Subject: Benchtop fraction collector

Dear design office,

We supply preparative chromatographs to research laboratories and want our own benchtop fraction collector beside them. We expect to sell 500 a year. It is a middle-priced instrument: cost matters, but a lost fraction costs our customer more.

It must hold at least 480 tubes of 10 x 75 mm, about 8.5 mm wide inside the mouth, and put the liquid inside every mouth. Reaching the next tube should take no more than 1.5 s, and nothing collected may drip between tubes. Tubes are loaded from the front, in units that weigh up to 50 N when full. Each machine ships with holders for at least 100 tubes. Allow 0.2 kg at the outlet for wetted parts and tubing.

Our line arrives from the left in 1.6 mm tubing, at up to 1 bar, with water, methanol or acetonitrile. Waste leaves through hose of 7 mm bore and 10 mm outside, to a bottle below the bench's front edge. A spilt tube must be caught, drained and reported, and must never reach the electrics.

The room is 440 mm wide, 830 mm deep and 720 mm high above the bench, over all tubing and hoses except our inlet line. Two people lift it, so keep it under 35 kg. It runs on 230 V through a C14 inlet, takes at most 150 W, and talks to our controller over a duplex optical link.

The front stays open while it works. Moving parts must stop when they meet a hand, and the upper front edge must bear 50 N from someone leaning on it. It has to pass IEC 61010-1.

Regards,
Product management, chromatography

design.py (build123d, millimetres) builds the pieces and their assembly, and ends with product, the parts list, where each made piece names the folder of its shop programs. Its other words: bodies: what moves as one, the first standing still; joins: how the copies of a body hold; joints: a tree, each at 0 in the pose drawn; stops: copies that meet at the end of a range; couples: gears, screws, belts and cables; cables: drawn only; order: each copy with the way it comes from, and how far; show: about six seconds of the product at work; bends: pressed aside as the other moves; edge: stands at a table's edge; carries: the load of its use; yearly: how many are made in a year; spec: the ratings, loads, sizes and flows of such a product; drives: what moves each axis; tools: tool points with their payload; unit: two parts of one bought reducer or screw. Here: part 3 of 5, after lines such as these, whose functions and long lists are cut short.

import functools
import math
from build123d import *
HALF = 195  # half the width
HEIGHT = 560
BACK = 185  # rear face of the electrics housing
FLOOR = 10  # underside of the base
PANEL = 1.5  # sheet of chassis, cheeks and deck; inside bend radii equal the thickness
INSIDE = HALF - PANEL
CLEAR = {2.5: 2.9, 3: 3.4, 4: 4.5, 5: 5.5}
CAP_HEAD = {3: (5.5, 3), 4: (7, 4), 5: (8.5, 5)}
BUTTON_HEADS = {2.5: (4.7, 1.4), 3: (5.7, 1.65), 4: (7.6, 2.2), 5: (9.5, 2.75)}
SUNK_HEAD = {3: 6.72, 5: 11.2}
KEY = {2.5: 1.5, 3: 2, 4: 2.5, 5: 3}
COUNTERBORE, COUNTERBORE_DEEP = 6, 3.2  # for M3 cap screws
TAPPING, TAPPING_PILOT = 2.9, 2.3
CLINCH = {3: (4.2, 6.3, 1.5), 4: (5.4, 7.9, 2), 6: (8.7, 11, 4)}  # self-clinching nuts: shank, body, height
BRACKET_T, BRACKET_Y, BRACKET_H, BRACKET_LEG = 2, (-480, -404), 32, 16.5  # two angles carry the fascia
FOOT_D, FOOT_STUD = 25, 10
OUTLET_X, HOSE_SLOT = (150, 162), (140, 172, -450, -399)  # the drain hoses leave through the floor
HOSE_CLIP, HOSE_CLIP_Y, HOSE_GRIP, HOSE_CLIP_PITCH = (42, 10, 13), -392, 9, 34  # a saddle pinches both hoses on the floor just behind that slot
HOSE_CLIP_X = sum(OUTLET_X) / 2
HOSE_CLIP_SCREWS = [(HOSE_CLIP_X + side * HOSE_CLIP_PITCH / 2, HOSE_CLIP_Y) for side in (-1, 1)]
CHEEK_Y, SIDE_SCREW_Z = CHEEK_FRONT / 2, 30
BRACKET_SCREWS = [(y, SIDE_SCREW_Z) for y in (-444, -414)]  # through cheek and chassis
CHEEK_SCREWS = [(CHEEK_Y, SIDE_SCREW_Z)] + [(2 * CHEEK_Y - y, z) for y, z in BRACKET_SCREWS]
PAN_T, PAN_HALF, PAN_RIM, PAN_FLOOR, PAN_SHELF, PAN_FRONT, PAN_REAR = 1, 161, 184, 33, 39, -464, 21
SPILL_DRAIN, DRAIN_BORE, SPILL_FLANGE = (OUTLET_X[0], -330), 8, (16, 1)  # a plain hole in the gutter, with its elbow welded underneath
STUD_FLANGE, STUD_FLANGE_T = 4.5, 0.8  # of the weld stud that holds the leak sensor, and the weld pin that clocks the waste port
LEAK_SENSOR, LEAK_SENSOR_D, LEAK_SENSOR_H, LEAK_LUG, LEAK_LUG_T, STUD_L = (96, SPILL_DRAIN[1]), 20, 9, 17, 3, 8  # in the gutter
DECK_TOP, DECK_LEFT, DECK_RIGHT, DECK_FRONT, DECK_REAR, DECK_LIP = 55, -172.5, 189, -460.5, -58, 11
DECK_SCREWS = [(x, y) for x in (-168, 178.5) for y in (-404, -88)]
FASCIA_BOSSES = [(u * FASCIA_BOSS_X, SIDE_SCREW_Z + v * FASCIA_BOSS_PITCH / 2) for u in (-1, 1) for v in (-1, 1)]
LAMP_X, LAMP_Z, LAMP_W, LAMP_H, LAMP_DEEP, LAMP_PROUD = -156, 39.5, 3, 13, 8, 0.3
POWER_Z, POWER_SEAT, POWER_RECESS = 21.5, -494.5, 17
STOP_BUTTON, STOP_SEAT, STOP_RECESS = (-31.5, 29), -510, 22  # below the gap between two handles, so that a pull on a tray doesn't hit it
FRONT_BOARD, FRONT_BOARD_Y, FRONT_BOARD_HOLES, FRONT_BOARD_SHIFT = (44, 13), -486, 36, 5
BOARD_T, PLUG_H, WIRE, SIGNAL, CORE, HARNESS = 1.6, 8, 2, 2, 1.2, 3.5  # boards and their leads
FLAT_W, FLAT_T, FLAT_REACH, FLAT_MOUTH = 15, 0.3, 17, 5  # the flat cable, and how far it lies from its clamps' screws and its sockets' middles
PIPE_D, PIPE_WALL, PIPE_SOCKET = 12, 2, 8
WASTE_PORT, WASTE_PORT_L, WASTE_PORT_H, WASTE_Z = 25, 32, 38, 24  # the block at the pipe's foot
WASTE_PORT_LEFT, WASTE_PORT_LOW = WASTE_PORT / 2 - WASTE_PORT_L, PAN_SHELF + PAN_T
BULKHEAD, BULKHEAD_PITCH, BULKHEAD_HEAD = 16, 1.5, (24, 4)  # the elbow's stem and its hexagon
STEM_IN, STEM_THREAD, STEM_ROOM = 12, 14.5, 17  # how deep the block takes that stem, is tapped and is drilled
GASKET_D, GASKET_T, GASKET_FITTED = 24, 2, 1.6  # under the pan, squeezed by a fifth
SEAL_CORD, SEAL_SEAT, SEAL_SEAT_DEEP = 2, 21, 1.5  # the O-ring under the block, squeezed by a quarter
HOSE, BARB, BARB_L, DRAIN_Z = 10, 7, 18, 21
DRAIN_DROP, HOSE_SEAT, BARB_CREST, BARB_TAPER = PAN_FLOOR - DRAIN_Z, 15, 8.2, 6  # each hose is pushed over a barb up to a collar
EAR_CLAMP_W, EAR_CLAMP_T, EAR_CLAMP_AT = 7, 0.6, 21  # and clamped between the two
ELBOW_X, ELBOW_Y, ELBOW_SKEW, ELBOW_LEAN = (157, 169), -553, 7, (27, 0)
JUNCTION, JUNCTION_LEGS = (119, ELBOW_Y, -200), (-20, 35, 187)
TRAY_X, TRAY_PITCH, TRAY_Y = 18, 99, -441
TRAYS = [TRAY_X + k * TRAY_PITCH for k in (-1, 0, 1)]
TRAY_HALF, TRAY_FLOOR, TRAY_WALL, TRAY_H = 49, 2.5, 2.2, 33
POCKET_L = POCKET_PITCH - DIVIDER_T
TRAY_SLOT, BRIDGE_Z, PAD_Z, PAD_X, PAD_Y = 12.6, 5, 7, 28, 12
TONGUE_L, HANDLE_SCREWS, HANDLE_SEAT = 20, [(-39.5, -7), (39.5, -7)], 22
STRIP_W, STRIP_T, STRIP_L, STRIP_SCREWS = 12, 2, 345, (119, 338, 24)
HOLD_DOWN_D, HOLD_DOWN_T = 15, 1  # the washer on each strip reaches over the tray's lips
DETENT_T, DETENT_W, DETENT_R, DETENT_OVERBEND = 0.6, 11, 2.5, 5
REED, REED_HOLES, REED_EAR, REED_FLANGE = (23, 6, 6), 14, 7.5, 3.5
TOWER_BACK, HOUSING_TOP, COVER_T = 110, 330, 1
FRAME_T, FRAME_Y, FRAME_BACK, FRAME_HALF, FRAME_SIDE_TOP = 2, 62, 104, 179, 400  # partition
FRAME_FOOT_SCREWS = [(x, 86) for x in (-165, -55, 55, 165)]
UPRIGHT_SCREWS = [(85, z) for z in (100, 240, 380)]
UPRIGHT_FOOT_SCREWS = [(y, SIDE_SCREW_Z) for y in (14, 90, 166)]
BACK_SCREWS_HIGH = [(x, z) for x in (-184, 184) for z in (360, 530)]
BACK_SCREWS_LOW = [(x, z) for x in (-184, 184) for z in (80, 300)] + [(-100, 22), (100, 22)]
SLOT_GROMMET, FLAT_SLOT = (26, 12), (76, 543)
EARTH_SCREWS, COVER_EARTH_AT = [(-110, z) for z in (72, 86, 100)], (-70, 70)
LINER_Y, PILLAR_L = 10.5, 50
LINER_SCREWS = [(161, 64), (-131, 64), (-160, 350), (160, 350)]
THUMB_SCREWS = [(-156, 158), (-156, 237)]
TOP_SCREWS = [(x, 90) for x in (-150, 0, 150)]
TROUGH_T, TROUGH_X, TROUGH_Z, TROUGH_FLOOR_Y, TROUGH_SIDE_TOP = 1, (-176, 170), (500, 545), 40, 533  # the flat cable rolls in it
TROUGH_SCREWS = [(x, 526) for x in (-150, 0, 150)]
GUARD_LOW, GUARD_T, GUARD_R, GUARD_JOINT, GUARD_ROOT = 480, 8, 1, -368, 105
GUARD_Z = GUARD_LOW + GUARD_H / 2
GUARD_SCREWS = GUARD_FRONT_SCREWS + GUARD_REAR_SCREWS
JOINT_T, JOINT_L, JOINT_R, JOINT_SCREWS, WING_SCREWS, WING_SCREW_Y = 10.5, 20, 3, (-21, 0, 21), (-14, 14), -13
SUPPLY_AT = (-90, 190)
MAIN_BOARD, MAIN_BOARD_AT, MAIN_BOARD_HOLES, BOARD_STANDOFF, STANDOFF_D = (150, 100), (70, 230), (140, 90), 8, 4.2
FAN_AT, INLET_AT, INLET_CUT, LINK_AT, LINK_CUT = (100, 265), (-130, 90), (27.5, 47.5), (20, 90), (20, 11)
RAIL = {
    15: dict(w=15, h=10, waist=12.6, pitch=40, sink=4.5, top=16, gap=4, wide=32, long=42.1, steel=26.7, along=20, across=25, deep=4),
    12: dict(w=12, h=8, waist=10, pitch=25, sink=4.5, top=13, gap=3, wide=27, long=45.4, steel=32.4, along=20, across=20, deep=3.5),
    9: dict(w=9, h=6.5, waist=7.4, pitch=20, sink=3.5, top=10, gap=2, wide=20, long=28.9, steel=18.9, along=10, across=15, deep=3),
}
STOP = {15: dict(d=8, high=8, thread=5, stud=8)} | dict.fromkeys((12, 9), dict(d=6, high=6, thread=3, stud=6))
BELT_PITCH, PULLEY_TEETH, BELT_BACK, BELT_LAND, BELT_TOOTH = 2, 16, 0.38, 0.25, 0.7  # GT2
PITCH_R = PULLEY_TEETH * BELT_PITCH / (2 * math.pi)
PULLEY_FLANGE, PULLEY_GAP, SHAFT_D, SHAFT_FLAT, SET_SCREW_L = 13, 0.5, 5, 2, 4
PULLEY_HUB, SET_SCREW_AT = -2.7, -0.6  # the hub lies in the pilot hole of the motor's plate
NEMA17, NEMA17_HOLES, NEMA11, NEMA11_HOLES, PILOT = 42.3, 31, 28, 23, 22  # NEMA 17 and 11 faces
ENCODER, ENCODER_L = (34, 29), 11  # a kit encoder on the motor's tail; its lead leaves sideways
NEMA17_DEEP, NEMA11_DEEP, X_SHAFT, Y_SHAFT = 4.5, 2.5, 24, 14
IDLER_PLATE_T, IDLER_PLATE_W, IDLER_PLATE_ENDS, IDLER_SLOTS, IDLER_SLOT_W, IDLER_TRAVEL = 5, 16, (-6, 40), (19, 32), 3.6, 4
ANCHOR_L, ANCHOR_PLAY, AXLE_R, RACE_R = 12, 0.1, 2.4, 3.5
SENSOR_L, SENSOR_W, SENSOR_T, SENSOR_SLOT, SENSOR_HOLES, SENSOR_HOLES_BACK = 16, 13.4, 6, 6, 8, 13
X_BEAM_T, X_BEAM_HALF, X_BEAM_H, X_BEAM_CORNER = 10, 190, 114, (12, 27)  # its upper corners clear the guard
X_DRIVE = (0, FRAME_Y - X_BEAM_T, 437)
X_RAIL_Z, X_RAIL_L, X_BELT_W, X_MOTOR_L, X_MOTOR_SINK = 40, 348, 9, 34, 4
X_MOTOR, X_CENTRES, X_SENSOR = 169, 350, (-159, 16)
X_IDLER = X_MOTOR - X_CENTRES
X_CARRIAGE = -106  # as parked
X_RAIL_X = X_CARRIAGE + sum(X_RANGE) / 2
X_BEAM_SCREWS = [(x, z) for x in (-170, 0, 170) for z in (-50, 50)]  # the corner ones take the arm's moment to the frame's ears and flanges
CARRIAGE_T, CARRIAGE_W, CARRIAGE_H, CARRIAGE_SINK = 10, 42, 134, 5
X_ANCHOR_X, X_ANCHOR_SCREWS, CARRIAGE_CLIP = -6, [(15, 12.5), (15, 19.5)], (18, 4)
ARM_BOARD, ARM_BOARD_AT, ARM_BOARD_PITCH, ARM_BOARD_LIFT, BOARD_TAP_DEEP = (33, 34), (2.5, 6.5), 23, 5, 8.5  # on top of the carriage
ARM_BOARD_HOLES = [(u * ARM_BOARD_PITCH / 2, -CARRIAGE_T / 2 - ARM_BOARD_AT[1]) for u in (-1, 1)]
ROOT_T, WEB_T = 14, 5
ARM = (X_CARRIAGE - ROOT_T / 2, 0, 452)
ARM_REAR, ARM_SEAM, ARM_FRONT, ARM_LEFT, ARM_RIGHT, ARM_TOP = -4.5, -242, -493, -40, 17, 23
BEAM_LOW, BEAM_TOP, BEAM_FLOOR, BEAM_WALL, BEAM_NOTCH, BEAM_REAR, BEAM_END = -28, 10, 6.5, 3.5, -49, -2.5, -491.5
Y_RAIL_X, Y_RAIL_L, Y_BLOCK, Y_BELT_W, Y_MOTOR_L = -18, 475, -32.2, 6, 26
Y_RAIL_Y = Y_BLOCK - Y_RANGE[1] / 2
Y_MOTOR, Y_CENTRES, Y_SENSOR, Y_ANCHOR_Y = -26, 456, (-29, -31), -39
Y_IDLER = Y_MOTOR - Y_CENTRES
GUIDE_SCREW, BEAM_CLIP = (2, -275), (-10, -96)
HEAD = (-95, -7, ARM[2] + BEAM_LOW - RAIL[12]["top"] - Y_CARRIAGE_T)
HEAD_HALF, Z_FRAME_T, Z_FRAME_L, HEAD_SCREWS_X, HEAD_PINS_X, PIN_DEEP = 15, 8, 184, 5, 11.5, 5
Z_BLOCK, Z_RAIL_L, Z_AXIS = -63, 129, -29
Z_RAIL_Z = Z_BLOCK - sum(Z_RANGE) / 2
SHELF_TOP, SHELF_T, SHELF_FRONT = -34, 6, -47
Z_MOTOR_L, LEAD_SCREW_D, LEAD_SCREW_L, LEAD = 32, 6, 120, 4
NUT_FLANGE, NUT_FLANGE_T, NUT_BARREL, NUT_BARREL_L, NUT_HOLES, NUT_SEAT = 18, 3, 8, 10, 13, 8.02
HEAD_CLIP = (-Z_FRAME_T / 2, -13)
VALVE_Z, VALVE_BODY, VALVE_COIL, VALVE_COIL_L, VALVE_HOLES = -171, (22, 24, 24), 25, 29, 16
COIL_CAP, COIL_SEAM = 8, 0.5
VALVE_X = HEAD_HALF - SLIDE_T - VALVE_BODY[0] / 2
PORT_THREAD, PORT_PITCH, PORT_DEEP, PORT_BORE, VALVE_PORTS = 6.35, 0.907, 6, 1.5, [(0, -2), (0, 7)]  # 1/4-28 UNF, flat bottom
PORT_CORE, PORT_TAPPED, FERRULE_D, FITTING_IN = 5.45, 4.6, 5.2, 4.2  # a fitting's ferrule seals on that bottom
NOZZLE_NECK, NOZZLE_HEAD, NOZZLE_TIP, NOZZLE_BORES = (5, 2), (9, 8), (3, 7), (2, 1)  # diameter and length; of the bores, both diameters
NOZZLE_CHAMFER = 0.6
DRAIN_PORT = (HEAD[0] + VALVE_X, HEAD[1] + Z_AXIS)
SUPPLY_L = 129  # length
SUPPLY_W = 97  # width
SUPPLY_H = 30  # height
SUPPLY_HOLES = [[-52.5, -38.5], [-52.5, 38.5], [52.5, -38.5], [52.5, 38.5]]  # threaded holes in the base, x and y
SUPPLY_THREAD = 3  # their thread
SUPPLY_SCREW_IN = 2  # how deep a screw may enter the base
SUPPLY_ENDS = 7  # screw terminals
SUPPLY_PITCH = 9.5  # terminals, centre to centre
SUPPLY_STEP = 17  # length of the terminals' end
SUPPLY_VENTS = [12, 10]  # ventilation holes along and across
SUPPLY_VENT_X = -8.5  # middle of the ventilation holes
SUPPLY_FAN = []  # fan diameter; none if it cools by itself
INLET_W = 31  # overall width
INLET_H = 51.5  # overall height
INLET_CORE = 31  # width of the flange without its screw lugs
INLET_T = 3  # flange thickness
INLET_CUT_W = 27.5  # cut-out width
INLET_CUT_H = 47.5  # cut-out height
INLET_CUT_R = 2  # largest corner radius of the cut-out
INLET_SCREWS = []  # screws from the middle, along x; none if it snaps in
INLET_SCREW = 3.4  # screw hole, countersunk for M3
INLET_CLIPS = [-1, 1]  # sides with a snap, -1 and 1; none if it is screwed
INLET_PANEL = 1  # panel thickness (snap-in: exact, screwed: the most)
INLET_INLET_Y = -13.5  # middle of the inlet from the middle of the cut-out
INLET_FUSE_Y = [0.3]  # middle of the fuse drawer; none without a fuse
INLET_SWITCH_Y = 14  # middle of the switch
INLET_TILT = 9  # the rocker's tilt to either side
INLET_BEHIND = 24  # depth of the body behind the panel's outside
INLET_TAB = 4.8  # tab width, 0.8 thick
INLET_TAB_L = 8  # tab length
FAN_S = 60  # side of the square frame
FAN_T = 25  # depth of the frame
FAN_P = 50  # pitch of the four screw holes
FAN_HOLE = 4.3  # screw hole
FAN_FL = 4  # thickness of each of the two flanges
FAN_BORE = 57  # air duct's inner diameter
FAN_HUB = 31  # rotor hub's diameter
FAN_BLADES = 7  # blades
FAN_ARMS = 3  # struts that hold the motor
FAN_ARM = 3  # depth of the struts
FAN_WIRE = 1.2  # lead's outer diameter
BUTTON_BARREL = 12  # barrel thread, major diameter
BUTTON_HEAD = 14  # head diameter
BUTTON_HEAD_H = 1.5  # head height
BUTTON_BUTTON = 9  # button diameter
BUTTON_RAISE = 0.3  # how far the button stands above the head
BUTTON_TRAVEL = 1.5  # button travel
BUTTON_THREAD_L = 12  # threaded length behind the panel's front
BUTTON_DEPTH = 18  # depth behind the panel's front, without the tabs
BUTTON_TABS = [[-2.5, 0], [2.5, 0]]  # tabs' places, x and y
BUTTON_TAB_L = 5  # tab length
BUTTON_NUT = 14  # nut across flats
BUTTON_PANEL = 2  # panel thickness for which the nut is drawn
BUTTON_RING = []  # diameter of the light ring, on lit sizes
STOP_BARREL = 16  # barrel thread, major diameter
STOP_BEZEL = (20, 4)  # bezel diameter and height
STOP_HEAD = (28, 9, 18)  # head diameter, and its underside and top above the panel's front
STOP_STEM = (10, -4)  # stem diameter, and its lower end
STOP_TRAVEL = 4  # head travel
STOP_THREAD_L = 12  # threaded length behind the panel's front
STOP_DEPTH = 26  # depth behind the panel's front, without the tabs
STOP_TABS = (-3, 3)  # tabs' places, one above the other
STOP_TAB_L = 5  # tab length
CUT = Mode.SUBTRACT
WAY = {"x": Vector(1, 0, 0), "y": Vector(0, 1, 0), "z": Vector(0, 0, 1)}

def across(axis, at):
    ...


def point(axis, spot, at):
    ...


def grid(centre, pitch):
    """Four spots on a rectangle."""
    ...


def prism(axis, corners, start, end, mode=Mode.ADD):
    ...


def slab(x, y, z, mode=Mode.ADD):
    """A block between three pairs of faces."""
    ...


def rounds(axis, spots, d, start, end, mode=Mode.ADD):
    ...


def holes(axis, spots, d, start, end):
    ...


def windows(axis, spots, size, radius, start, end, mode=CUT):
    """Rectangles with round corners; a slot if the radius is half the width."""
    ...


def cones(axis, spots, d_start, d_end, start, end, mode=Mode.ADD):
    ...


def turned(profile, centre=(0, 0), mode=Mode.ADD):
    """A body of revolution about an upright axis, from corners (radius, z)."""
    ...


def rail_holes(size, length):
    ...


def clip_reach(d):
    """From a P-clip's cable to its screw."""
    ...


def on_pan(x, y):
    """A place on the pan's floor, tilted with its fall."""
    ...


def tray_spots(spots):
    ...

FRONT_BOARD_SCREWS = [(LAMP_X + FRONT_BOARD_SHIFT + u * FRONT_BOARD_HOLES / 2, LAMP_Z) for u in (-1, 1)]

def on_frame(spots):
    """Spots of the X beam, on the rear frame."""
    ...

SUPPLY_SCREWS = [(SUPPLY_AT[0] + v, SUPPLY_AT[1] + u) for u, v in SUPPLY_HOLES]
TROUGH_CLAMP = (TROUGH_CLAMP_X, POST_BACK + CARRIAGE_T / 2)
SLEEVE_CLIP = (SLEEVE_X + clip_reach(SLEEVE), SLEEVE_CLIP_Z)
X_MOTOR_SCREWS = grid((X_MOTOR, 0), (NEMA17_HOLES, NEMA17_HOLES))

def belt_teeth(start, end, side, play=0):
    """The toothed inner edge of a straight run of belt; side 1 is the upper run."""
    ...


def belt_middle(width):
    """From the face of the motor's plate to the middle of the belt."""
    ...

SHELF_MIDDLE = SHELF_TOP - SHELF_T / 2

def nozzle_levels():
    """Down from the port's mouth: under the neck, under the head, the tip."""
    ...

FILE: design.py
def make_nozzle():
    """Its threaded end seals on the flat bottom of the valve's 1/4-28 port."""
    neck, head, tip = nozzle_levels()
    thread, grip, wide, fine = PORT_THREAD / 2, NOZZLE_HEAD[0] / 2, NOZZLE_BORES[0] / 2, NOZZLE_BORES[1] / 2
    with BuildPart() as nozzle:
        turned([(wide, PORT_DEEP), (thread - NOZZLE_CHAMFER, PORT_DEEP), (thread, PORT_DEEP - NOZZLE_CHAMFER), (thread, 0), (NOZZLE_NECK[0] / 2, 0), (NOZZLE_NECK[0] / 2, neck), (grip, neck), (grip, head + 1), (grip - 1, head),
                (NOZZLE_TIP[0] / 2, head), (NOZZLE_TIP[0] / 2, tip + 1), (1, tip), (fine, tip), (fine, head - 0.3), (wide, head)])
    return nozzle.part


# ---------------------------------------------------------------- boards
def board(size, spots, d):
    with BuildPart() as bare:
        slab((-size[0] / 2, size[0] / 2), (-size[1] / 2, size[1] / 2), (0, BOARD_T))
        holes("z", spots, d, 0, BOARD_T)
    return bare.part


def make_main_board():
    return board(MAIN_BOARD, grid((0, 0), MAIN_BOARD_HOLES), 3.2)


def make_arm_board():
    return board(ARM_BOARD, ARM_BOARD_HOLES, 3.2)


def make_front_board():
    return board(FRONT_BOARD, [(u * FRONT_BOARD_HOLES / 2, 0) for u in (-1, 1)], 2.7)


# ---------------------------------------------------------------- bought: fasteners
def hexagon(flats, start, end, mode=Mode.ADD):
    with BuildSketch(across("z", start)) as sketch:
        RegularPolygon(flats / 2, 6, major_radius=False)
    extrude(sketch.sketch, amount=end - start, mode=mode)


@functools.cache
def screw(name):
    """A standard screw by its name, such as ISO7380 M3x6."""
    standard, size = name.split()
    d, length = map(float, size.lstrip("M").split("x"))
    r = d / 2
    with BuildPart() as part:
        if standard == "TAPPING":
            turned([(0, -length), (0.1 * d, -length), (r, 0.8 * d - length), (r, 0), (0.95 * d, 0), (0.95 * d, 0.48 * d), (0.62 * d, 0.83 * d), (0, 0.83 * d)])
            for u, v in ((0.5, 0.1), (0.1, 0.5)):
                slab((-u * d, u * d), (-v * d, v * d), (0.4 * d, d), CUT)
        else:
            shank = [(0, -length), (0.78 * r, -length), (r, 0.12 * d - length)]
            if standard == "ISO4026":
                turned(shank + [(r, 0), (0, 0)])
                hexagon(d / 2, -0.4 * length, 0, CUT)
            elif standard == "ISO4762":
                head, high = CAP_HEAD[d]
                turned(shank + [(r, 0), (head / 2, 0), (head / 2, high - 0.3), (head / 2 - 0.3, high), (0, high)])
                hexagon(0.8 * d, high / 2, high, CUT)
            elif standard == "ISO7380":
                head, high = BUTTON_HEADS[d]
                turned(shank + [(r, 0), (head / 2, 0), (head / 2, 0.15 * high), (0.44 * head, 0.5 * high), (0.26 * head, high), (0, high)])
                hexagon(KEY[d], 0.35 * high, high, CUT)
            else:
                turned(shank + [(r, (d - SUNK_HEAD[d]) / 2), (SUNK_HEAD[d] / 2, 0), (0, 0)])
                hexagon(KEY[d], -0.4 * d, 0, CUT)
    return part.part


def ring(outer, inner, start, end):
    with BuildPart() as part:
        rounds("z", [(0, 0)], outer, start, end)
        if inner:
            holes("z", [(0, 0)], inner, start, end)
    return part.part


def nut(d, flats, high):
    with BuildPart() as part:
        hexagon(flats, 0, high)
        holes("z", [(0, 0)], d, 0, high)
    return part.part


def dowel(d, length):
    with BuildPart() as pin:
        r, c = d / 2, d / 10
        turned([(0, 0), (r - c, 0), (r, c), (r, length - c), (r - c, length), (0, length)])
    return pin.part


@functools.cache
def clinch_nut(d):
    shank, body, high = CLINCH[d]
    with BuildPart() as clinch:
        turned([(d / 2, -0.9), (shank / 2, -0.9), (shank / 2, 0), (body / 2, 0), (body / 2, high), (d / 2, high)])
    return clinch.part


def make_foot():
    with BuildPart() as foot:
        turned([(0, -FLOOR), (FOOT_D / 2 - 2, -FLOOR, 1), (FOOT_D / 2, -2), (FOOT_D / 2, 0), (3, 0), (3, FOOT_STUD), (0, FOOT_STUD)])
    return foot.part


def stop_pin(size):
    """A steel pin in a urethane jacket."""
    s = STOP[size]
    with BuildPart() as pin:
        turned([(0, -s["stud"]), (s["thread"] / 2, -s["stud"]), (s["thread"] / 2, 0), (s["d"] / 2, 0), (s["d"] / 2, s["high"], 0.5), (0, s["high"])])
    return pin.part

def make_pillar():
    with BuildPart() as pillar:
        hexagon(5.5, 0, PILLAR_L)
        rounds("z", [(0, 0)], 3, -6, 0)
        holes("z", [(0, 0)], 3, PILLAR_L, PILLAR_L - 8)
    return pillar.part


def make_thumb_screw():
    with BuildPart() as thumb:
        turned([(0, -8), (1.5, -8), (1.5, 0), (3, 0), (3, 2), (4.5, 2), (4.5, 7.4), (3.9, 8), (0, 8)])
    return thumb.part


CLIP_BAND = 1


def p_clip(d):
    """The screw stands on the origin; the cable runs along y on the -x side."""
    with BuildPart() as clip:
        axis = (-clip_reach(d), d / 2 + CLIP_BAND)
        rounds("y", [axis], d + 2 * CLIP_BAND, -3.5, 3.5)
        slab((axis[0], 3.5), (-3.5, 3.5), (0, 2 * CLIP_BAND))
        holes("y", [axis], d, -3.5, 3.5)
        holes("z", [(0, 0)], CLEAR[3], 0, 2 * CLIP_BAND)
    return clip.part


def make_flat_clamp():
    """A band folded round the flat cable, lying like a P-clip."""
    with BuildPart() as clamp:
        slab((-FLAT_REACH - FLAT_W / 2 - CLIP_BAND, 3.5), (-3.5, 3.5), (0, 2 * CLIP_BAND + FLAT_T))
        slab((-FLAT_REACH - FLAT_W / 2, -FLAT_REACH + FLAT_W / 2), (-3.5, 3.5), (CLIP_BAND, CLIP_BAND + FLAT_T), CUT)
        holes("z", [(0, 0)], CLEAR[3], 0, 2 * CLIP_BAND + FLAT_T)
    return clamp.part


def slot_grommet(panel, lip=2):
    length, wide = SLOT_GROMMET
    with BuildPart() as part:
        for grow, start, end, mode in ((lip, 0, 1.5, Mode.ADD), (0, -panel, 0, Mode.ADD), (lip, -panel - 1.5, -panel, Mode.ADD), (-lip, -panel - 1.5, 1.5, CUT)):
            windows("z", [(0, 0)], (length + 2 * grow, wide + 2 * grow), wide, start, end, mode)
    return part.part


def grommet(hole, panel, lip=2):
    with BuildPart() as part:
        r = hole / 2
        turned([(r - lip, 1.5), (r + lip, 1.5), (r + lip, 0), (r, 0), (r, -panel), (r + lip, -panel), (r + lip, -panel - 1.5), (r - lip, -panel - 1.5)])
    return part.part


def make_earth_tag():
    with BuildPart() as tag:
        rounds("z", [(0, 0)], 8, 0, 0.8)
        slab((0, 9), (-2, 2), (0, 0.8))
        rounds("x", [(0, 2.2)], 4.4, 8, 17)
        holes("z", [(0, 0)], 4.3, 0, 0.8)
    return tag.part


# ---------------------------------------------------------------- bought: guides and drives
def rail_section(size, play):
    s = RAIL[size]
    w, n, h = s["w"] / 2 + play, s["waist"] / 2 + play, s["h"]
    half = [(w, -play), (w, 0.45 * h), (n, 0.58 * h), (n, 0.68 * h), (w, 0.8 * h), (w, h + play)]
    return half + [(-u, v) for u, v in half[::-1]]


def rail(size, length):
    """A miniature profile rail along x, its underside on z = 0."""
    s, spots = RAIL[size], [(x, 0) for x in rail_holes(size, length)]
    with BuildPart() as part:
        prism("x", rail_section(size, 0), -length / 2, length / 2)
        holes("z", spots, 3.5, 0, s["h"])
        holes("z", spots, COUNTERBORE, s["h"], s["h"] - s["sink"])
    return part.part


def rail_block(size):
    s = RAIL[size]
    with BuildPart() as part:
        slab((-s["steel"] / 2, s["steel"] / 2), (-s["wide"] / 2, s["wide"] / 2), (s["gap"], s["top"]))
        slab((-s["long"] / 2, s["long"] / 2), (0.4 - s["wide"] / 2, s["wide"] / 2 - 0.4), (s["gap"], s["top"] - 0.5))  # end caps with wipers
        prism("x", rail_section(size, 0.05), -s["long"] / 2, s["long"] / 2, CUT)
        holes("z", grid((0, 0), (s["along"], s["across"])), 3, s["top"], s["top"] - s["deep"])
    return part.part


def stepper_case(side, length, pitch, thread, deep, bore):
    """Flange on z = 0, shaft toward +z."""
    def octagon(half, corner):
        return [(u * a, v * b) for u, v, swap in ((1, 1, 0), (-1, 1, 1), (-1, -1, 0), (1, -1, 1)) for a, b in ((half, half - corner), (half - corner, half))[:: -1 if swap else 1]]

    with BuildPart() as case:
        prism("z", octagon(side / 2, side / 7), 0, -length)
        for faces in ((0, -8), (8 - length, -length)):
            prism("z", octagon(side / 2, side / 14), *faces)
        rounds("z", [(0, 0)], PILOT, 0, 2)
        holes("z", [(0, 0)], bore + 0.08, 2, 4 - length)
        holes("z", grid((0, 0), (pitch, pitch)), thread, 0, -deep)
    return case.part


def encoded_stepper(length):
    with BuildPart() as motor:
        add(stepper_case(NEMA17, length, NEMA17_HOLES, 3, NEMA17_DEEP, SHAFT_D))
        windows("z", [(0, 0)], ENCODER, 8, -length, -length - ENCODER_L, Mode.ADD)
    return motor.part


def stepper_shaft(length, out):
    with BuildPart() as shaft:
        turned([(0, 4.05 - length), (SHAFT_D / 2, 4.05 - length), (SHAFT_D / 2, out - 0.3), (SHAFT_D / 2 - 0.3, out), (0, out)])
        slab((-SHAFT_D, SHAFT_D), (SHAFT_FLAT, SHAFT_D), (2.5, out), CUT)
    return shaft.part


def toothed_wheel(width):
    """Teeth and flanges of a pulley; z = 0 is the face of the plate behind it."""
    tip, root = PITCH_R - BELT_LAND, PITCH_R - BELT_LAND - BELT_TOOTH - 0.05
    turn = 2 * math.pi / PULLEY_TEETH
    teeth = [(r * math.cos((k + f) * turn), r * math.sin((k + f) * turn)) for k in range(PULLEY_TEETH) for r, f in ((tip, -0.15), (tip, 0.15), (root, 0.27), (root, 0.73))]
    prism("z", teeth, PULLEY_GAP + 1, PULLEY_GAP + width + 2)
    for z in (PULLEY_GAP, PULLEY_GAP + width + 2):
        rounds("z", [(0, 0)], PULLEY_FLANGE, z, z + 1)


def pulley(width):
    """The set screw in its hub bears on the shaft's flat."""
    with BuildPart() as part:
        toothed_wheel(width)
        rounds("z", [(0, 0)], PULLEY_FLANGE, PULLEY_HUB, PULLEY_GAP)
        holes("z", [(0, 0)], SHAFT_D + 0.03, PULLEY_HUB, width + 4)
        holes("y", [(0, SET_SCREW_AT)], 3, 0, PULLEY_FLANGE)
    return part.part


def race_length(width):
    return width + 2.5


def race_profile(width, play):
    """Two ball bearings on a sleeve, which alone is clamped by the screw."""
    top, r, end = race_length(width), RACE_R + play, 3 + 3 * play
    return [(AXLE_R, 0), (AXLE_R, PULLEY_GAP), (r, PULLEY_GAP), (r, end), (AXLE_R + play, end), (AXLE_R + play, top - end), (r, top - end), (r, top - 0.5), (AXLE_R, top - 0.5), (AXLE_R, top)]


def idler_wheel(width):
    with BuildPart() as part:
        toothed_wheel(width)
        turned([(0, PULLEY_GAP)] + race_profile(width, 0.04)[2:-3] + [(RACE_R + 0.04, width + 4), (0, width + 4)], mode=CUT)
    return part.part


def idler_race(width):
    with BuildPart() as part:
        turned([(1.6, 0)] + race_profile(width, 0) + [(1.6, race_length(width))])
    return part.part


def belt(width, centres):
    """A closed belt round the idler on the origin and the pulley at x = centres."""
    back, land = PITCH_R + BELT_BACK, PITCH_R - BELT_LAND + 0.01

    def wrap(x, start):
        turn = 2 * math.pi / PULLEY_TEETH
        return [(x + r * math.cos(start + (k + f) * turn), r * math.sin(start + (k + f) * turn)) for k in range(PULLEY_TEETH // 2) for r, f in ((land, 0.2), (land - BELT_TOOTH, 0.35), (land - BELT_TOOTH, 0.65), (land, 0.8))]

    run = BELT_PITCH * (centres // BELT_PITCH)
    inner = belt_teeth(0, run, -1) + wrap(centres, -math.pi / 2) + belt_teeth(0, run, 1)[::-1] + wrap(0, math.pi / 2)
    low = belt_middle(width) - width / 2
    with BuildPart() as part:
        windows("z", [(centres / 2, 0)], (centres + 2 * back, 2 * back), back, low, low + width, Mode.ADD)
        extrude(Face(Wire.make_polygon([(x, y, low) for x, y in inner])), amount=width, dir=(0, 0, 1), mode=CUT)
    return part.part


def make_home_sensor():
    """A slotted photo-interrupter lying on z = 0; the fork opens toward +x and ends at the origin."""
    with BuildPart() as sensor:
        slab((-SENSOR_L, 0), (-SENSOR_W / 2, SENSOR_W / 2), (0, SENSOR_T))
        slab((-SENSOR_SLOT, 0), (-SENSOR_SLOT / 2, SENSOR_SLOT / 2), (0, SENSOR_T), CUT)
        holes("z", [(-SENSOR_HOLES_BACK, v * SENSOR_HOLES / 2) for v in (-1, 1)], 3.2, 0, SENSOR_T)
    return sensor.part


def make_lead_screw():
    with BuildPart() as part:
        r = LEAD_SCREW_D / 2
        turned([(0, 4.05 - Z_MOTOR_L), (r, 4.05 - Z_MOTOR_L), (r, LEAD_SCREW_L - 0.6), (r - 0.6, LEAD_SCREW_L), (0, LEAD_SCREW_L)])
    return part.part


def make_lead_nut():
    with BuildPart() as part:
        r = LEAD_SCREW_D / 2 + 0.04
        turned([(r, NUT_FLANGE_T), (NUT_FLANGE / 2, NUT_FLANGE_T), (NUT_FLANGE / 2, 0), (NUT_BARREL / 2, 0), (NUT_BARREL / 2, -NUT_BARREL_L), (r, -NUT_BARREL_L)])
        holes("z", [(0, v * NUT_HOLES / 2) for v in (-1, 1)], CLEAR[2.5], 0, NUT_FLANGE_T)
    return part.part


# ---------------------------------------------------------------- bought: liquid parts and sensors
def make_valve_body():
    """About its middle: inlet and waste ports face the front, the collecting port faces down."""
    x, y, z = (v / 2 for v in VALVE_BODY)
    with BuildPart() as body:
        slab((-x, x), (-y, y), (-z, z))
        holes("z", [(0, 0)], PORT_THREAD, -z, PORT_DEEP - z)
        holes("z", [(0, 0)], PORT_BORE, -z, VALVE_PORTS[1][1])
        holes("y", VALVE_PORTS, PORT_THREAD, -y, PORT_DEEP - y)
        holes("y", VALVE_PORTS, PORT_BORE, -y, 0)
        holes("x", [(v * VALVE_HOLES / 2, 0) for v in (-1, 1)], 3, x, x - 5)
    return body.part


def make_valve_coil():
    with BuildPart() as coil:
        r, cap = VALVE_COIL / 2, VALVE_COIL_L - COIL_CAP
        turned([(0, 0), (r, 0), (r, cap - COIL_SEAM), (r - COIL_SEAM, cap), (r, cap + COIL_SEAM), (r, VALVE_COIL_L, 1.5), (0, VALVE_COIL_L)])
    return coil.part


def tube_fitting(d):
    with BuildPart() as fitting:
        r = d / 2
        turned([(r, -PORT_DEEP), (FERRULE_D / 2, -PORT_DEEP), (FERRULE_D / 2, -FITTING_IN), (PORT_THREAD / 2, -FITTING_IN), (PORT_THREAD / 2, 1), (4, 1), (4, 8), (3, 9), (r, 9)])
    return fitting.part


def drain_elbow(top):
    """Hangs from top under the pan, whose underside is z = 0; the spigot, with its collar and its barb, points to +x."""
    spigot, end = [(0, -DRAIN_DROP)], HOSE_SEAT + BARB_L
    rounds("z", [(0, 0)], PIPE_D, top, -DRAIN_DROP - PIPE_D / 2)
    rounds("x", spigot, BARB, 0, end - BARB_TAPER)
    rounds("x", spigot, HOSE, HOSE_SEAT - 2, HOSE_SEAT)
    cones("x", spigot, BARB_CREST, BARB - 0.5, end - BARB_TAPER, end)
    holes("z", [(0, 0)], DRAIN_BORE, PAN_T + STEM_IN, -DRAIN_DROP - BARB / 2 + 1)
    holes("x", spigot, BARB - 2, 0, end)


def make_port_elbow():
    """Its hexagon screws the stem into the waste port and clamps the pan; the spigot swivels under it."""
    flats, high = BULKHEAD_HEAD
    with BuildPart() as elbow:
        rounds("z", [(0, 0)], BULKHEAD, -GASKET_FITTED, PAN_T + STEM_IN)
        hexagon(flats, -GASKET_FITTED - high, -GASKET_FITTED)
        drain_elbow(-GASKET_FITTED - high)
    return elbow.part


def make_spill_elbow():
    """Its flange is TIG welded under the gutter, so nothing stands above the floor and the gutter runs dry."""
    flange, high = SPILL_FLANGE
    with BuildPart() as elbow:
        rounds("z", [(0, 0)], flange, 0, -high)
        drain_elbow(-high)
    return elbow.part


def make_hose_end():
    """The length of a drain hose that lies on its spigot, along x; the rest of it is drawn as a line."""
    with BuildPart() as hose:
        rounds("x", [(0, 0)], HOSE, 0, BARB_L)
        holes("x", [(0, 0)], BARB, 0, BARB_L)
    return hose.part


def make_hose_clamp():
    """An ear clamp as closed on its hose, which runs along x; the ear points to -y."""
    ends, r = (-EAR_CLAMP_W / 2, EAR_CLAMP_W / 2), HOSE / 2 + EAR_CLAMP_T
    with BuildPart() as clamp:
        rounds("x", [(0, 0)], 2 * r, *ends)
        windows("x", [(-r - 1, 0)], (3, 4.5), 1, *ends, Mode.ADD)
        windows("x", [(-r - 1, 0)], (3 - 2 * EAR_CLAMP_T, 4.5 - 2 * EAR_CLAMP_T), 1 - EAR_CLAMP_T, *ends)
        holes("x", [(0, 0)], HOSE, *ends)
    return clamp.part


def make_hose_clip():
    """Stands on the floor over both hoses. Its screws come from below, so nothing has to be held under the pan."""
    length, wide, high = HOSE_CLIP
    lanes, ends = [(x - HOSE_CLIP_X, 0) for x in OUTLET_X], (-wide / 2, wide / 2)
    with BuildPart() as clip:
        windows("z", [(0, 0)], (length, wide), 2, 0, high, Mode.ADD)
        windows("y", lanes, (HOSE_GRIP, 2 * HOSE_GRIP), HOSE_GRIP / 2, *ends)
        chamfer([e for e in clip.edges(Select.LAST) if e.center().Z > 1 and abs(e.center().Y) > 1], 0.6)  # the mouths, so that they don't cut the hoses
        holes("z", [(x - HOSE_CLIP_X, 0) for x, _ in HOSE_CLIP_SCREWS], TAPPING_PILOT, 0, high)
    return clip.part


def make_port_seal():
    with BuildPart() as seal:
        Torus((BULKHEAD + SEAL_CORD) / 2, SEAL_CORD / 2)
    return seal.part


def make_reed_switch():
    """Hangs under z = 0; the switch lies on the origin and its flange toward +y."""
    length, wide, high = REED
    with BuildPart() as reed:
        slab((-length / 2, length / 2), (-wide / 2, wide / 2), (-high, 0))
        slab((-length / 2, length / 2), (0, REED_EAR + 3.5), (-REED_FLANGE, 0))
        holes("z", [(u * REED_HOLES / 2, REED_EAR) for u in (-1, 1)], 3.2, -high, 0)
    return reed.part


def make_leak_sensor():
    """Any liquid that wets the prism in its underside lets the light out. Its lug points to -x."""
    with BuildPart() as sensor:
        rounds("z", [(0, 0)], LEAK_SENSOR_D, 0, LEAK_SENSOR_H)
        windows("z", [(-LEAK_LUG / 2, 0)], (LEAK_LUG + 10, 10), 5, 0, LEAK_LUG_T, Mode.ADD)
        slab((-4, 4), (-LEAK_SENSOR_D, LEAK_SENSOR_D), (0, 0.3), CUT)
        holes("z", [(-LEAK_LUG, 0)], CLEAR[3], 0, LEAK_LUG_T)
        holes("z", [(-LEAK_LUG, 0)], STUD_FLANGE + 1, 0, STUD_FLANGE_T + 0.2)
    return sensor.part


def make_weld_stud():
    with BuildPart() as stud:
        rounds("z", [(0, 0)], STUD_FLANGE, 0, STUD_FLANGE_T)
        rounds("z", [(0, 0)], 3, 0, STUD_L)
    return stud.part


def make_link_socket():
    """A duplex optical socket; its flange lies on z = 0."""
    w, h = LINK_CUT[0] / 2, LINK_CUT[1] / 2
    with BuildPart() as socket:
        slab((-w - 2, w + 2), (-h - 2, h + 2), (0, 2))
        windows("z", [(0, 0)], (2 * w - 0.1, 2 * h - 0.1), 0.6, 0, -20, Mode.ADD)
        for u in (-1, 1):
            prism("y", [(u * (w - 0.1), -COVER_T - 0.05), (u * (w + 0.5), -COVER_T - 0.05), (u * (w - 0.1), -6)], -3, 3)
        windows("z", [(-5, 0), (5, 0)], (6, 6.4), 1, 2, -10)
    return socket.part


# ---------------------------------------------------------------- bought: electrics
def make_supply_supply():
    edge = SUPPLY_L / 2 - SUPPLY_STEP  # the cover ends here, the terminals begin
    side = -SUPPLY_W / 2 + 3 + SUPPLY_ENDS * SUPPLY_PITCH / 2  # middle of the terminals
    low = Align.CENTER, Align.CENTER, Align.MIN
    with BuildPart() as supply:
        with Locations((-SUPPLY_STEP / 2, 0, 0)):
            Box(SUPPLY_L - SUPPLY_STEP, SUPPLY_W, SUPPLY_H, align=low)
        Box(SUPPLY_L, SUPPLY_W, 1.5, align=low)
        with Locations((edge + SUPPLY_STEP / 2 - 1, side, 0)):
            Box(SUPPLY_STEP - 2, SUPPLY_ENDS * SUPPLY_PITCH + 1.5, SUPPLY_H - 13, align=low)
        with Locations(*[(edge + SUPPLY_STEP / 2 - 1, side + (k - SUPPLY_ENDS / 2) * SUPPLY_PITCH, 0) for k in range(SUPPLY_ENDS + 1)]):
            Box(SUPPLY_STEP - 2, 1.5, SUPPLY_H - 5, align=low)
        with Locations(*[(edge + SUPPLY_STEP / 2, side + (k + 0.5 - SUPPLY_ENDS / 2) * SUPPLY_PITCH, SUPPLY_H - 13) for k in range(SUPPLY_ENDS)]):
            Cylinder(SUPPLY_PITCH * 0.35, 2.5, align=low)  # terminal screws
        with Locations(*[(edge + SUPPLY_STEP / 2, side + (k + 0.5 - SUPPLY_ENDS / 2) * SUPPLY_PITCH, SUPPLY_H - 10.5) for k in range(SUPPLY_ENDS)]):
            Box(SUPPLY_PITCH * 0.6, 1, 1.6, mode=Mode.SUBTRACT)
        with Locations(Location((edge, SUPPLY_W / 2 - 5, SUPPLY_H / 2), (0, 90, 0))):
            Cylinder(2.5, 4, align=low)  # trims the output voltage
        with Locations((SUPPLY_VENT_X, 0, SUPPLY_H)):
            with GridLocations(8, 8, *SUPPLY_VENTS):
                Cylinder(2.5, 2, mode=Mode.SUBTRACT)
        for fan in SUPPLY_FAN:
            with BuildSketch(Plane.XY.offset(SUPPLY_H)):
                with Locations((-SUPPLY_L / 2 + fan / 2 + 8, 0)):
                    for r in (1, 0.78, 0.56):
                        Circle(r * fan / 2)
                        Circle(r * fan / 2 - 4, mode=Mode.SUBTRACT)
                    Rectangle(fan, 3, mode=Mode.SUBTRACT)
                    Rectangle(3, fan, mode=Mode.SUBTRACT)
            extrude(amount=-1, mode=Mode.SUBTRACT)
        with Locations(*[(x, y, 0) for x, y in SUPPLY_HOLES]):
            Cylinder(SUPPLY_THREAD / 2, SUPPLY_SCREW_IN, align=low, mode=Mode.SUBTRACT)
    return supply.part


def make_supply_terminal_cover():
    edge = SUPPLY_L / 2 - SUPPLY_STEP
    with BuildPart() as cover:
        with Locations((edge + 0.3, -SUPPLY_W / 2 + 3 + SUPPLY_ENDS * SUPPLY_PITCH / 2, SUPPLY_H - 0.5)):
            Box(SUPPLY_STEP - 0.3, SUPPLY_ENDS * SUPPLY_PITCH + 1.5, 1.2, align=(Align.MIN, Align.CENTER, Align.MAX))
        with Locations((SUPPLY_L / 2, -SUPPLY_W / 2 + 3 + SUPPLY_ENDS * SUPPLY_PITCH / 2, SUPPLY_H - 0.5)):
            Box(1.2, SUPPLY_ENDS * SUPPLY_PITCH + 1.5, 7, align=(Align.MAX, Align.CENTER, Align.MAX))
    return cover.part


def make_inlet_inlet():
    floor = INLET_T - 16.5  # the pins stand on it
    with BuildPart() as inlet:
        with BuildSketch():
            RectangleRounded(INLET_CORE, INLET_H, 2)
            for x in INLET_SCREWS:
                with Locations((x, 0)):
                    Circle(INLET_W / 2 - abs(x))
            make_hull()
        extrude(amount=INLET_T)
        with BuildSketch():
            RectangleRounded(INLET_CUT_W - 0.4, INLET_CUT_H - 0.4, INLET_CUT_R + 0.3)
        extrude(amount=-INLET_BEHIND)
        with BuildSketch(Plane.XY.offset(INLET_T)):
            with Locations((0, INLET_INLET_Y)):
                Polygon((-12.3, -8.3), (12.3, -8.3), (12.3, 3.3), (7.3, 8.3), (-7.3, 8.3), (-12.3, 3.3), align=None)
        extrude(amount=-16.5, mode=Mode.SUBTRACT)
        with Locations((-7, INLET_INLET_Y - 2, floor - 0.5), (7, INLET_INLET_Y - 2, floor - 0.5), (0, INLET_INLET_Y + 2, floor - 0.5)):
            Box(2, 4, 15.5, align=(Align.CENTER, Align.CENTER, Align.MIN))
        with Locations((-7, INLET_INLET_Y - 2, -INLET_BEHIND), (7, INLET_INLET_Y - 2, -INLET_BEHIND), (0, INLET_INLET_Y + 2, -INLET_BEHIND), *[(x, INLET_SWITCH_Y + y, -INLET_BEHIND) for x in (-4, 4) for y in (-3.5, 3.5)]):
            Box(0.8, INLET_TAB, 2 * INLET_TAB_L)
        with Locations((0, INLET_SWITCH_Y, INLET_T)):
            Box(19.2, 13, 18, mode=Mode.SUBTRACT)  # the rocker's well
        for x in INLET_SCREWS:
            with Locations((x, 0, INLET_T)):
                CounterSinkHole(INLET_SCREW / 2, 3.2)
        for side in INLET_CLIPS:  # snaps that spring out behind the panel
            with BuildSketch(Plane.XZ):
                Polygon((side * (INLET_CUT_W / 2 - 0.5), -INLET_PANEL - 0.1), (side * (INLET_CUT_W / 2 + 1), -INLET_PANEL - 0.1), (side * (INLET_CUT_W / 2 - 0.5), -INLET_PANEL - 7), align=None)
            extrude(amount=4, both=True)
        for y in INLET_FUSE_Y:
            with BuildSketch(Plane.XY.offset(INLET_T)):
                with Locations((0, y)):
                    Rectangle(24, 8)
                    Rectangle(23, 7, mode=Mode.SUBTRACT)
                with Locations((0, y - 3)):
                    Rectangle(7, 2)  # notch to pull the drawer out
            extrude(amount=-1.5, mode=Mode.SUBTRACT)
    return inlet.part


def make_inlet_rocker():
    with BuildPart() as rocker:
        with BuildSketch(Plane.XZ):
            Polygon((-8.8, 3.2), (0, 1.8), (8.8, 3.2), (8.2, -3), (-8.2, -3), align=None)
        extrude(amount=6.3, both=True)
    return rocker.part.moved(Location((0, INLET_SWITCH_Y, INLET_T - 1), (0, -INLET_TILT, 0)))


def make_fan_frame():
    with BuildPart() as frame:
        with BuildSketch(Plane.XY, Plane.XY.offset(FAN_T - FAN_FL)):
            RectangleRounded(FAN_S, FAN_S, (FAN_S - FAN_P) * 0.42)
        extrude(amount=FAN_FL)
        with Locations((0, 0, FAN_T / 2)):
            Cylinder(FAN_S / 2 - 0.2, FAN_T)
            Cylinder(FAN_BORE / 2, FAN_T, mode=Mode.SUBTRACT)
        with Locations((0, 0, FAN_ARM / 2)):
            Cylinder(FAN_HUB / 2, FAN_ARM)  # motor's base, with the circuit board inside
        reach = (FAN_BORE + 1 - FAN_HUB) / 2 + 1
        for k in range(FAN_ARMS):
            with Locations(Location((0, 0, 0), (0, 0, 360 / FAN_ARMS * k - 90)) * Location((FAN_HUB / 2 - 1 + reach / 2, 0, FAN_ARM / 2))):
                Box(reach, 2 * FAN_WIRE + 1.4, FAN_ARM)
        with Locations(*[(x, y, FAN_T / 2) for x in (-FAN_P / 2, FAN_P / 2) for y in (-FAN_P / 2, FAN_P / 2)]):
            Cylinder(FAN_HOLE / 2, FAN_T, mode=Mode.SUBTRACT)
        with Locations((0, -FAN_HUB / 2 + 1 - FAN_S / 2, FAN_WIRE / 2)):
            Box(2 * FAN_WIRE + 0.1, FAN_S, FAN_WIRE + 0.1, mode=Mode.SUBTRACT)  # the leads' channel, out through the flange
    return frame.part


def make_fan_rotor():
    low, high = FAN_ARM + 0.4, FAN_T - 0.5
    tall, tip = high - low - 0.8, FAN_BORE / 2 - 0.012 * FAN_S - 0.1
    with BuildPart() as blade:
        for r, lean in ((FAN_HUB / 2 - 0.6, 48), (tip + 2, 28)):
            c, s = math.cos(math.radians(lean)), math.sin(math.radians(lean))
            half = tall / s / 2 * 0.94
            with BuildSketch(Plane((r, 0, (low + high) / 2), (0, c, s), (1, 0, 0))):
                with BuildLine():
                    ThreePointArc((-half, 0), (0, half * 0.14 + 0.5 + FAN_S / 150), (half, 0))
                    ThreePointArc((half, 0), (0, half * 0.14), (-half, 0))
                make_face()
        loft()
        with Locations((0, 0, (low + high) / 2)):
            Cylinder(tip, high - low, mode=Mode.INTERSECT)
    with BuildPart() as rotor:
        with Locations((0, 0, (low + high) / 2)):
            Cylinder(FAN_HUB / 2, high - low)
        fillet(rotor.edges().group_by(Axis.Z)[-1], FAN_HUB * 0.04)
        for k in range(FAN_BLADES):
            add(blade.part.rotate(Axis.Z, 360 / FAN_BLADES * k))
    return rotor.part


def make_button_body():
    with BuildPart() as body:
        with Locations((0, 0, BUTTON_HEAD_H / 2)):
            Cylinder(BUTTON_HEAD / 2, BUTTON_HEAD_H)
        chamfer(body.edges().sort_by(Axis.Z)[-1], 0.8)
        with Locations((0, 0, -BUTTON_THREAD_L / 2)):
            Cylinder(BUTTON_BARREL / 2, BUTTON_THREAD_L)
        with Locations((0, 0, -BUTTON_DEPTH / 2)):
            Cylinder(BUTTON_BARREL / 2 - 1, BUTTON_DEPTH)  # plastic switch block
        with Locations(*[(x, y, -BUTTON_DEPTH - BUTTON_TAB_L / 2) for x, y in BUTTON_TABS]):
            Box(0.5, 2.2 if BUTTON_BARREL < 14 else 2.8, BUTTON_TAB_L)
        with Locations(*[Location((x, y, -BUTTON_DEPTH - BUTTON_TAB_L + 2), (0, 90, 0)) for x, y in BUTTON_TABS]):
            Cylinder(0.6, 1, mode=Mode.SUBTRACT)
        for ring in BUTTON_RING:  # light ring round the button
            with Locations((0, 0, BUTTON_HEAD_H)):
                Cylinder(ring / 2, 0.5, mode=Mode.SUBTRACT)
        with Locations((0, 0, BUTTON_HEAD_H - 2.6 - BUTTON_TRAVEL)):
            Cylinder(BUTTON_BUTTON / 2 + 0.1, 9, align=(Align.CENTER, Align.CENTER, Align.MIN), mode=Mode.SUBTRACT)
    return body.part


def make_button_button():
    with BuildPart() as button:
        with Locations((0, 0, BUTTON_HEAD_H - 2.5)):
            Cylinder(BUTTON_BUTTON / 2, 2.5 + BUTTON_RAISE, align=(Align.CENTER, Align.CENTER, Align.MIN))
        fillet(button.edges().sort_by(Axis.Z)[-1], 0.25)
    return button.part


def make_button_nut():
    with BuildPart() as nut:
        with BuildSketch(Plane.XY.offset(-BUTTON_PANEL)):
            RegularPolygon(BUTTON_NUT / 2, 6, major_radius=False)
            Circle(BUTTON_BARREL / 2 + 0.04, mode=Mode.SUBTRACT)
        extrude(amount=-3)
    return nut.part


def make_stop_button_body():
    with BuildPart() as body:
        rounds("z", [(0, 0)], STOP_BEZEL[0], 0, STOP_BEZEL[1])
        rounds("z", [(0, 0)], STOP_BARREL, 0, -STOP_THREAD_L)
        rounds("z", [(0, 0)], STOP_BARREL - 2, 0, -STOP_DEPTH)  # contact block
        for y in STOP_TABS:
            slab((-1.4, 1.4), (y - 0.25, y + 0.25), (-STOP_DEPTH, -STOP_DEPTH - STOP_TAB_L))
        holes("z", [(0, 0)], STOP_STEM[0] + 0.2, STOP_BEZEL[1], STOP_STEM[1] - STOP_TRAVEL - 0.1)
    return body.part


def make_stop_button():
    (wide, under, top), (stem, low) = STOP_HEAD, STOP_STEM
    with BuildPart() as head:
        turned([(0, low), (stem / 2, low), (stem / 2, under), (wide / 2, under), (wide / 2, top, 4), (0, top)])
    return head.part


# ---------------------------------------------------------------- places
def stand(at, z_dir, x_dir=None):
    return Plane(at, x_dir=x_dir, z_dir=z_dir).location


def seats(frame, axis, spots, at):
    """Places on a face, with z along a signed axis such as "-y": the way a screw's head looks."""
    way = WAY[axis[1]] * (1 if axis[0] == "+" else -1)
    return [frame * stand(point(axis[1], spot, at), way) for spot in spots]


def both_sides(spots, at=HALF):
    """Places on both sides that look outward; inward if at is negative."""
    return seats(BASE, "+x", spots, at) + seats(BASE, "-x", spots, -at)


EAST, REAR, UP = WAY.values()
BASE, ON_X, ON_ARM, ON_HEAD = Location(), Pos(*X_DRIVE), Pos(*ARM), Pos(*HEAD)
ON_TRAYS = [Pos(x, TRAY_Y, DECK_TOP) for x in TRAYS]
ON_RACKS = [tray * Pos(0, POCKET_L / 2, PAD_Z) for tray in ON_TRAYS[:2]]
ON_GUARD = [Pos(INSIDE, 0, GUARD_Z), Pos(-INSIDE, 0, GUARD_Z) * Rot(0, 180, 0)]
ON_BRACKETS = [Pos(0, 0, SIDE_SCREW_Z) * Rot(0, turn, 0) for turn in (0, 180)]
ON_JOINTS = [side * Pos(0, GUARD_JOINT, 0) for side in ON_GUARD]
ON_CARRIAGE = ON_X * Pos(X_CARRIAGE, -RAIL[15]["top"], 0)
X_RAILS = [ON_X * stand((X_RAIL_X, 0, z), -REAR, EAST) for z in (-X_RAIL_Z, X_RAIL_Z)]
X_IDLER_AT, X_PULLEY_AT = (ON_X * stand((x, 0, 0), -REAR, EAST) for x in (X_IDLER, X_MOTOR))
X_MOTOR_AT = X_PULLEY_AT * Pos(0, 0, -X_BEAM_T)
X_SENSOR_AT = ON_X * stand(point("y", X_SENSOR, 0), -REAR, EAST)
Y_RAIL_AT = ON_ARM * stand((Y_RAIL_X, Y_RAIL_Y, BEAM_LOW), -UP, REAR)
Y_IDLER_AT, Y_PULLEY_AT = (ON_ARM * stand((WEB_T, y, 0), EAST, REAR) for y in (Y_IDLER, Y_MOTOR))
Y_MOTOR_AT = Y_PULLEY_AT * Pos(0, 0, -WEB_T)
Y_SENSOR_AT = ON_ARM * stand(point("x", Y_SENSOR, WEB_T), EAST, -REAR)
Z_RAIL_AT = ON_HEAD * stand((0, -Z_FRAME_T, Z_RAIL_Z), -REAR, UP)
Z_MOTOR_AT = ON_HEAD * stand((0, Z_AXIS, SHELF_TOP), -UP, EAST)
Z_SENSOR_AT = ON_HEAD * stand((0, SHELF_FRONT, SHELF_MIDDLE - SENSOR_HOLES_BACK), -REAR, -UP)
VALVE_AT = ON_HEAD * Pos(VALVE_X, Z_AXIS, VALVE_Z)
NOZZLE_AT = VALVE_AT * Pos(0, 0, -VALVE_BODY[2] / 2)
VALVE_FITTINGS = seats(VALVE_AT, "-y", VALVE_PORTS, -VALVE_BODY[1] / 2)
PAN_TOP, DECK_LOW, FRAME_REAR, COVER_INSIDE = PAN_FLOOR + PAN_T, DECK_TOP - PANEL, FRAME_Y + FRAME_T, BACK - COVER_T
BUTTON_AT = stand((LAMP_X, POWER_SEAT, POWER_Z), -REAR, EAST)
STOP_BUTTON_AT = stand(point("y", STOP_BUTTON, STOP_SEAT), -REAR, EAST)
FRONT_BOARD_AT = stand((LAMP_X + FRONT_BOARD_SHIFT, FRONT_BOARD_Y + BOARD_T, LAMP_Z), -REAR, EAST)
ARM_BOARD_ON = ON_CARRIAGE * Pos(*ARM_BOARD_AT, CARRIAGE_H / 2 + ARM_BOARD_LIFT)
MAIN_BOARD_ON = stand(point("y", MAIN_BOARD_AT, FRAME_Y + BOARD_STANDOFF), REAR, -EAST)
SUPPLY_ON = stand(point("y", SUPPLY_AT, FRAME_REAR), REAR, -UP)
FAN_ON = stand(point("y", FAN_AT, COVER_INSIDE), -REAR, EAST)
INLET_ON, LINK_ON = (stand(point("y", spot, BACK), REAR, -EAST) for spot in (INLET_AT, LINK_AT))
EARTHS_ON = [stand(point("y", spot, FRAME_REAR), REAR, EAST) for spot in EARTH_SCREWS]
COVER_EARTH_ON = stand(point("y", COVER_EARTH_AT, COVER_INSIDE), -REAR, EAST)
FAN_CORNERS = grid((0, 0), (FAN_P, FAN_P))

PORT_ELBOW, SPILL_ELBOW = Pos(*DRAIN_PORT, PAN_SHELF), Pos(*SPILL_DRAIN, PAN_FLOOR) * Rot(0, 0, -90)
WASTE_PORT_AT, LEAK_STUD_AT = Pos(*DRAIN_PORT, WASTE_PORT_LOW), on_pan(*LEAK_SENSOR) * Pos(-LEAK_LUG, 0, 0)
(WASTE_OUTLET,) = seats(WASTE_PORT_AT, "-x", [(0, WASTE_Z)], WASTE_PORT_LEFT)
HOSE_CLIP_AT = Pos(HOSE_CLIP_X, HOSE_CLIP_Y, FLOOR + PANEL)
ELBOWS = [Pos(x, ELBOW_Y, HOSE / 2) * Rot(0, 0, ELBOW_SKEW) * Rot(0, lean, 0) for x, lean in zip(ELBOW_X, ELBOW_LEAN)]
JUNCTION_WAYS = [Vector(math.sin(math.radians(a)), 0, math.cos(math.radians(a))) for a in JUNCTION_LEGS]
TUBE_CLAMPS = [stand(point("y", spot, LINER_Y), -REAR, EAST) for spot in THUMB_SCREWS]
LINE_CLIPS = [stand(point("y", SLEEVE_CLIP, -PANEL), -REAR, EAST), ON_HEAD * stand(point("x", HEAD_CLIP, HEAD_HALF), EAST, REAR)]
GUIDE_AT = ON_ARM * Pos(*GUIDE_SCREW, ARM_TOP)
ON_CHEEKS = [Pos(HALF, CHEEK_Y, FLOOR), Pos(-HALF, CHEEK_Y, FLOOR) * Rot(0, 0, 180)]
HARNESS_CLIPS = [ON_CARRIAGE * stand(point("y", CARRIAGE_CLIP, -CARRIAGE_T), -REAR, EAST), ON_ARM * stand((*BEAM_CLIP, BEAM_TOP), UP, -REAR)]
FLAT_CLAMPS = [stand((*TROUGH_CLAMP, TROUGH_Z[1] - TROUGH_T), -UP, -REAR), ARM_BOARD_ON * stand((*ARM_BOARD_HOLES[0], BOARD_T), UP, -REAR)]
CLIP_SCREW, CLAMP_SCREW = Pos(0, 0, 2 * CLIP_BAND), Pos(0, 0, 2 * CLIP_BAND + FLAT_T)
WASHER_T, TAG_T = 0.5, 0.8


def rail_seats(rails, size, length):
    return [on * Pos(x, 0, RAIL[size]["h"] - RAIL[size]["sink"]) for on in rails for x in rail_holes(size, length)]


def sensor_seats(on):
    return [on * Pos(-SENSOR_HOLES_BACK, v * SENSOR_HOLES / 2, SENSOR_T) for v in (-1, 1)]


def idler_seats(on):
    return [on * Pos(s, 0, 0) for s in IDLER_SLOTS]


# Every screwed joint: the body that carries it, its screw, and the screws' places
FIXINGS = {
    "cheeks": ("frame", "Button screw M4x8", both_sides(CHEEK_SCREWS)),
    "fascia": ("frame", "Tapping screw 2.9x9.5", seats(BASE, "+y", FASCIA_BOSSES, BRACKET_Y[0] + BRACKET_T)),
    "brackets": ("frame", "Button screw M4x8", both_sides(BRACKET_SCREWS)),
    "front board": ("frame", "Tapping screw 2.2x6.5", seats(BASE, "+y", FRONT_BOARD_SCREWS, FRONT_BOARD_Y + BOARD_T)),
    "deck": ("frame", "Button screw M3x6", seats(BASE, "+z", DECK_SCREWS, DECK_TOP)),
    "strips": ("frame", "Button screw M3x8", seats(BASE, "+z", tray_spots([(0, STRIP_SCREWS[0])]), DECK_TOP + STRIP_T + HOLD_DOWN_T) + seats(BASE, "+z", tray_spots([(0, STRIP_SCREWS[2])]), DECK_TOP + STRIP_T)),
    "detents": ("frame", "Button screw M3x6", seats(BASE, "+z", tray_spots([(0, STRIP_SCREWS[1])]), DECK_TOP + STRIP_T + DETENT_T)),
    **{f"handle {k}": (f"tray {k}", "Tapping screw 2.9x9.5", seats(tray, "-z", HANDLE_SCREWS, HANDLE_SEAT - TRAY_FLOOR)) for k, tray in enumerate(ON_TRAYS, 1)},
    "hose clip": ("frame", "Tapping screw 2.9x9.5", seats(BASE, "-z", HOSE_CLIP_SCREWS, FLOOR)),
    "frame foot": ("frame", "Button screw M4x6", seats(BASE, "-z", FRAME_FOOT_SCREWS, FLOOR)),
    "uprights": ("frame", "Button screw M4x6", both_sides(UPRIGHT_SCREWS)),
    "upright feet": ("frame", "Button screw M3x6", both_sides(UPRIGHT_FOOT_SCREWS)),
    "lower liner": ("frame", "Button screw M3x6", seats(BASE, "-y", LINER_SCREWS, LINER_Y)),
    "roof": ("frame", "Button screw M3x8", seats(BASE, "+z", TOP_SCREWS, HEIGHT)),
    "sleeve clip": ("frame", "Button screw M3x6", [LINE_CLIPS[0] * CLIP_SCREW]),
    "trough": ("frame", "Button screw M3x6", seats(BASE, "-y", TROUGH_SCREWS, FRAME_Y - TROUGH_T)),
    "trough clamp": ("frame", "Button screw M3x6", [FLAT_CLAMPS[0] * CLAMP_SCREW]),
    "back cover": ("frame", "Button screw M3x6", seats(BASE, "+y", BACK_SCREWS_HIGH, TOWER_BACK) + seats(BASE, "+y", BACK_SCREWS_LOW, BACK)),
    "cover earth": ("frame", "Button screw M4x8", seats(BASE, "+y", [COVER_EARTH_AT], BACK)),
    "fan": ("frame", "Button screw M4x10", seats(BASE, "+y", grid(FAN_AT, (FAN_P, FAN_P)), BACK)),
    "supply": ("frame", "Button screw M3x4", seats(BASE, "-y", SUPPLY_SCREWS, FRAME_Y - WASHER_T)),
    "main board": ("frame", "Button screw M3x6", seats(MAIN_BOARD_ON, "+z", grid((0, 0), MAIN_BOARD_HOLES), BOARD_T)),
    "earth": ("frame", "Button screw M4x6", [on * Pos(0, 0, TAG_T + WASHER_T) for on in EARTHS_ON]),
    "guard": ("frame", "Button screw M4x14", both_sides(GUARD_SCREWS)),
    "guard joints": ("frame", "Cap screw M3x25", [s for on in ON_JOINTS for s in seats(on, "-y", [(-GUARD_T / 2, z) for z in JOINT_SCREWS], COUNTERBORE_DEEP - JOINT_L)]),
    "wings": ("frame", "Button screw M3x10", both_sides([(GUARD_JOINT + WING_SCREW_Y, GUARD_Z + z) for z in WING_SCREWS])),
    "x beam": ("frame", "Cap screw M5x10", seats(BASE, "+y", on_frame(X_BEAM_SCREWS), FRAME_REAR)),
    "x rails": ("frame", "Cap screw M3x12", rail_seats(X_RAILS, 15, X_RAIL_L)),
    "x motor": ("frame", "Cap screw M3x10", seats(ON_X, "-y", X_MOTOR_SCREWS, X_MOTOR_SINK)),
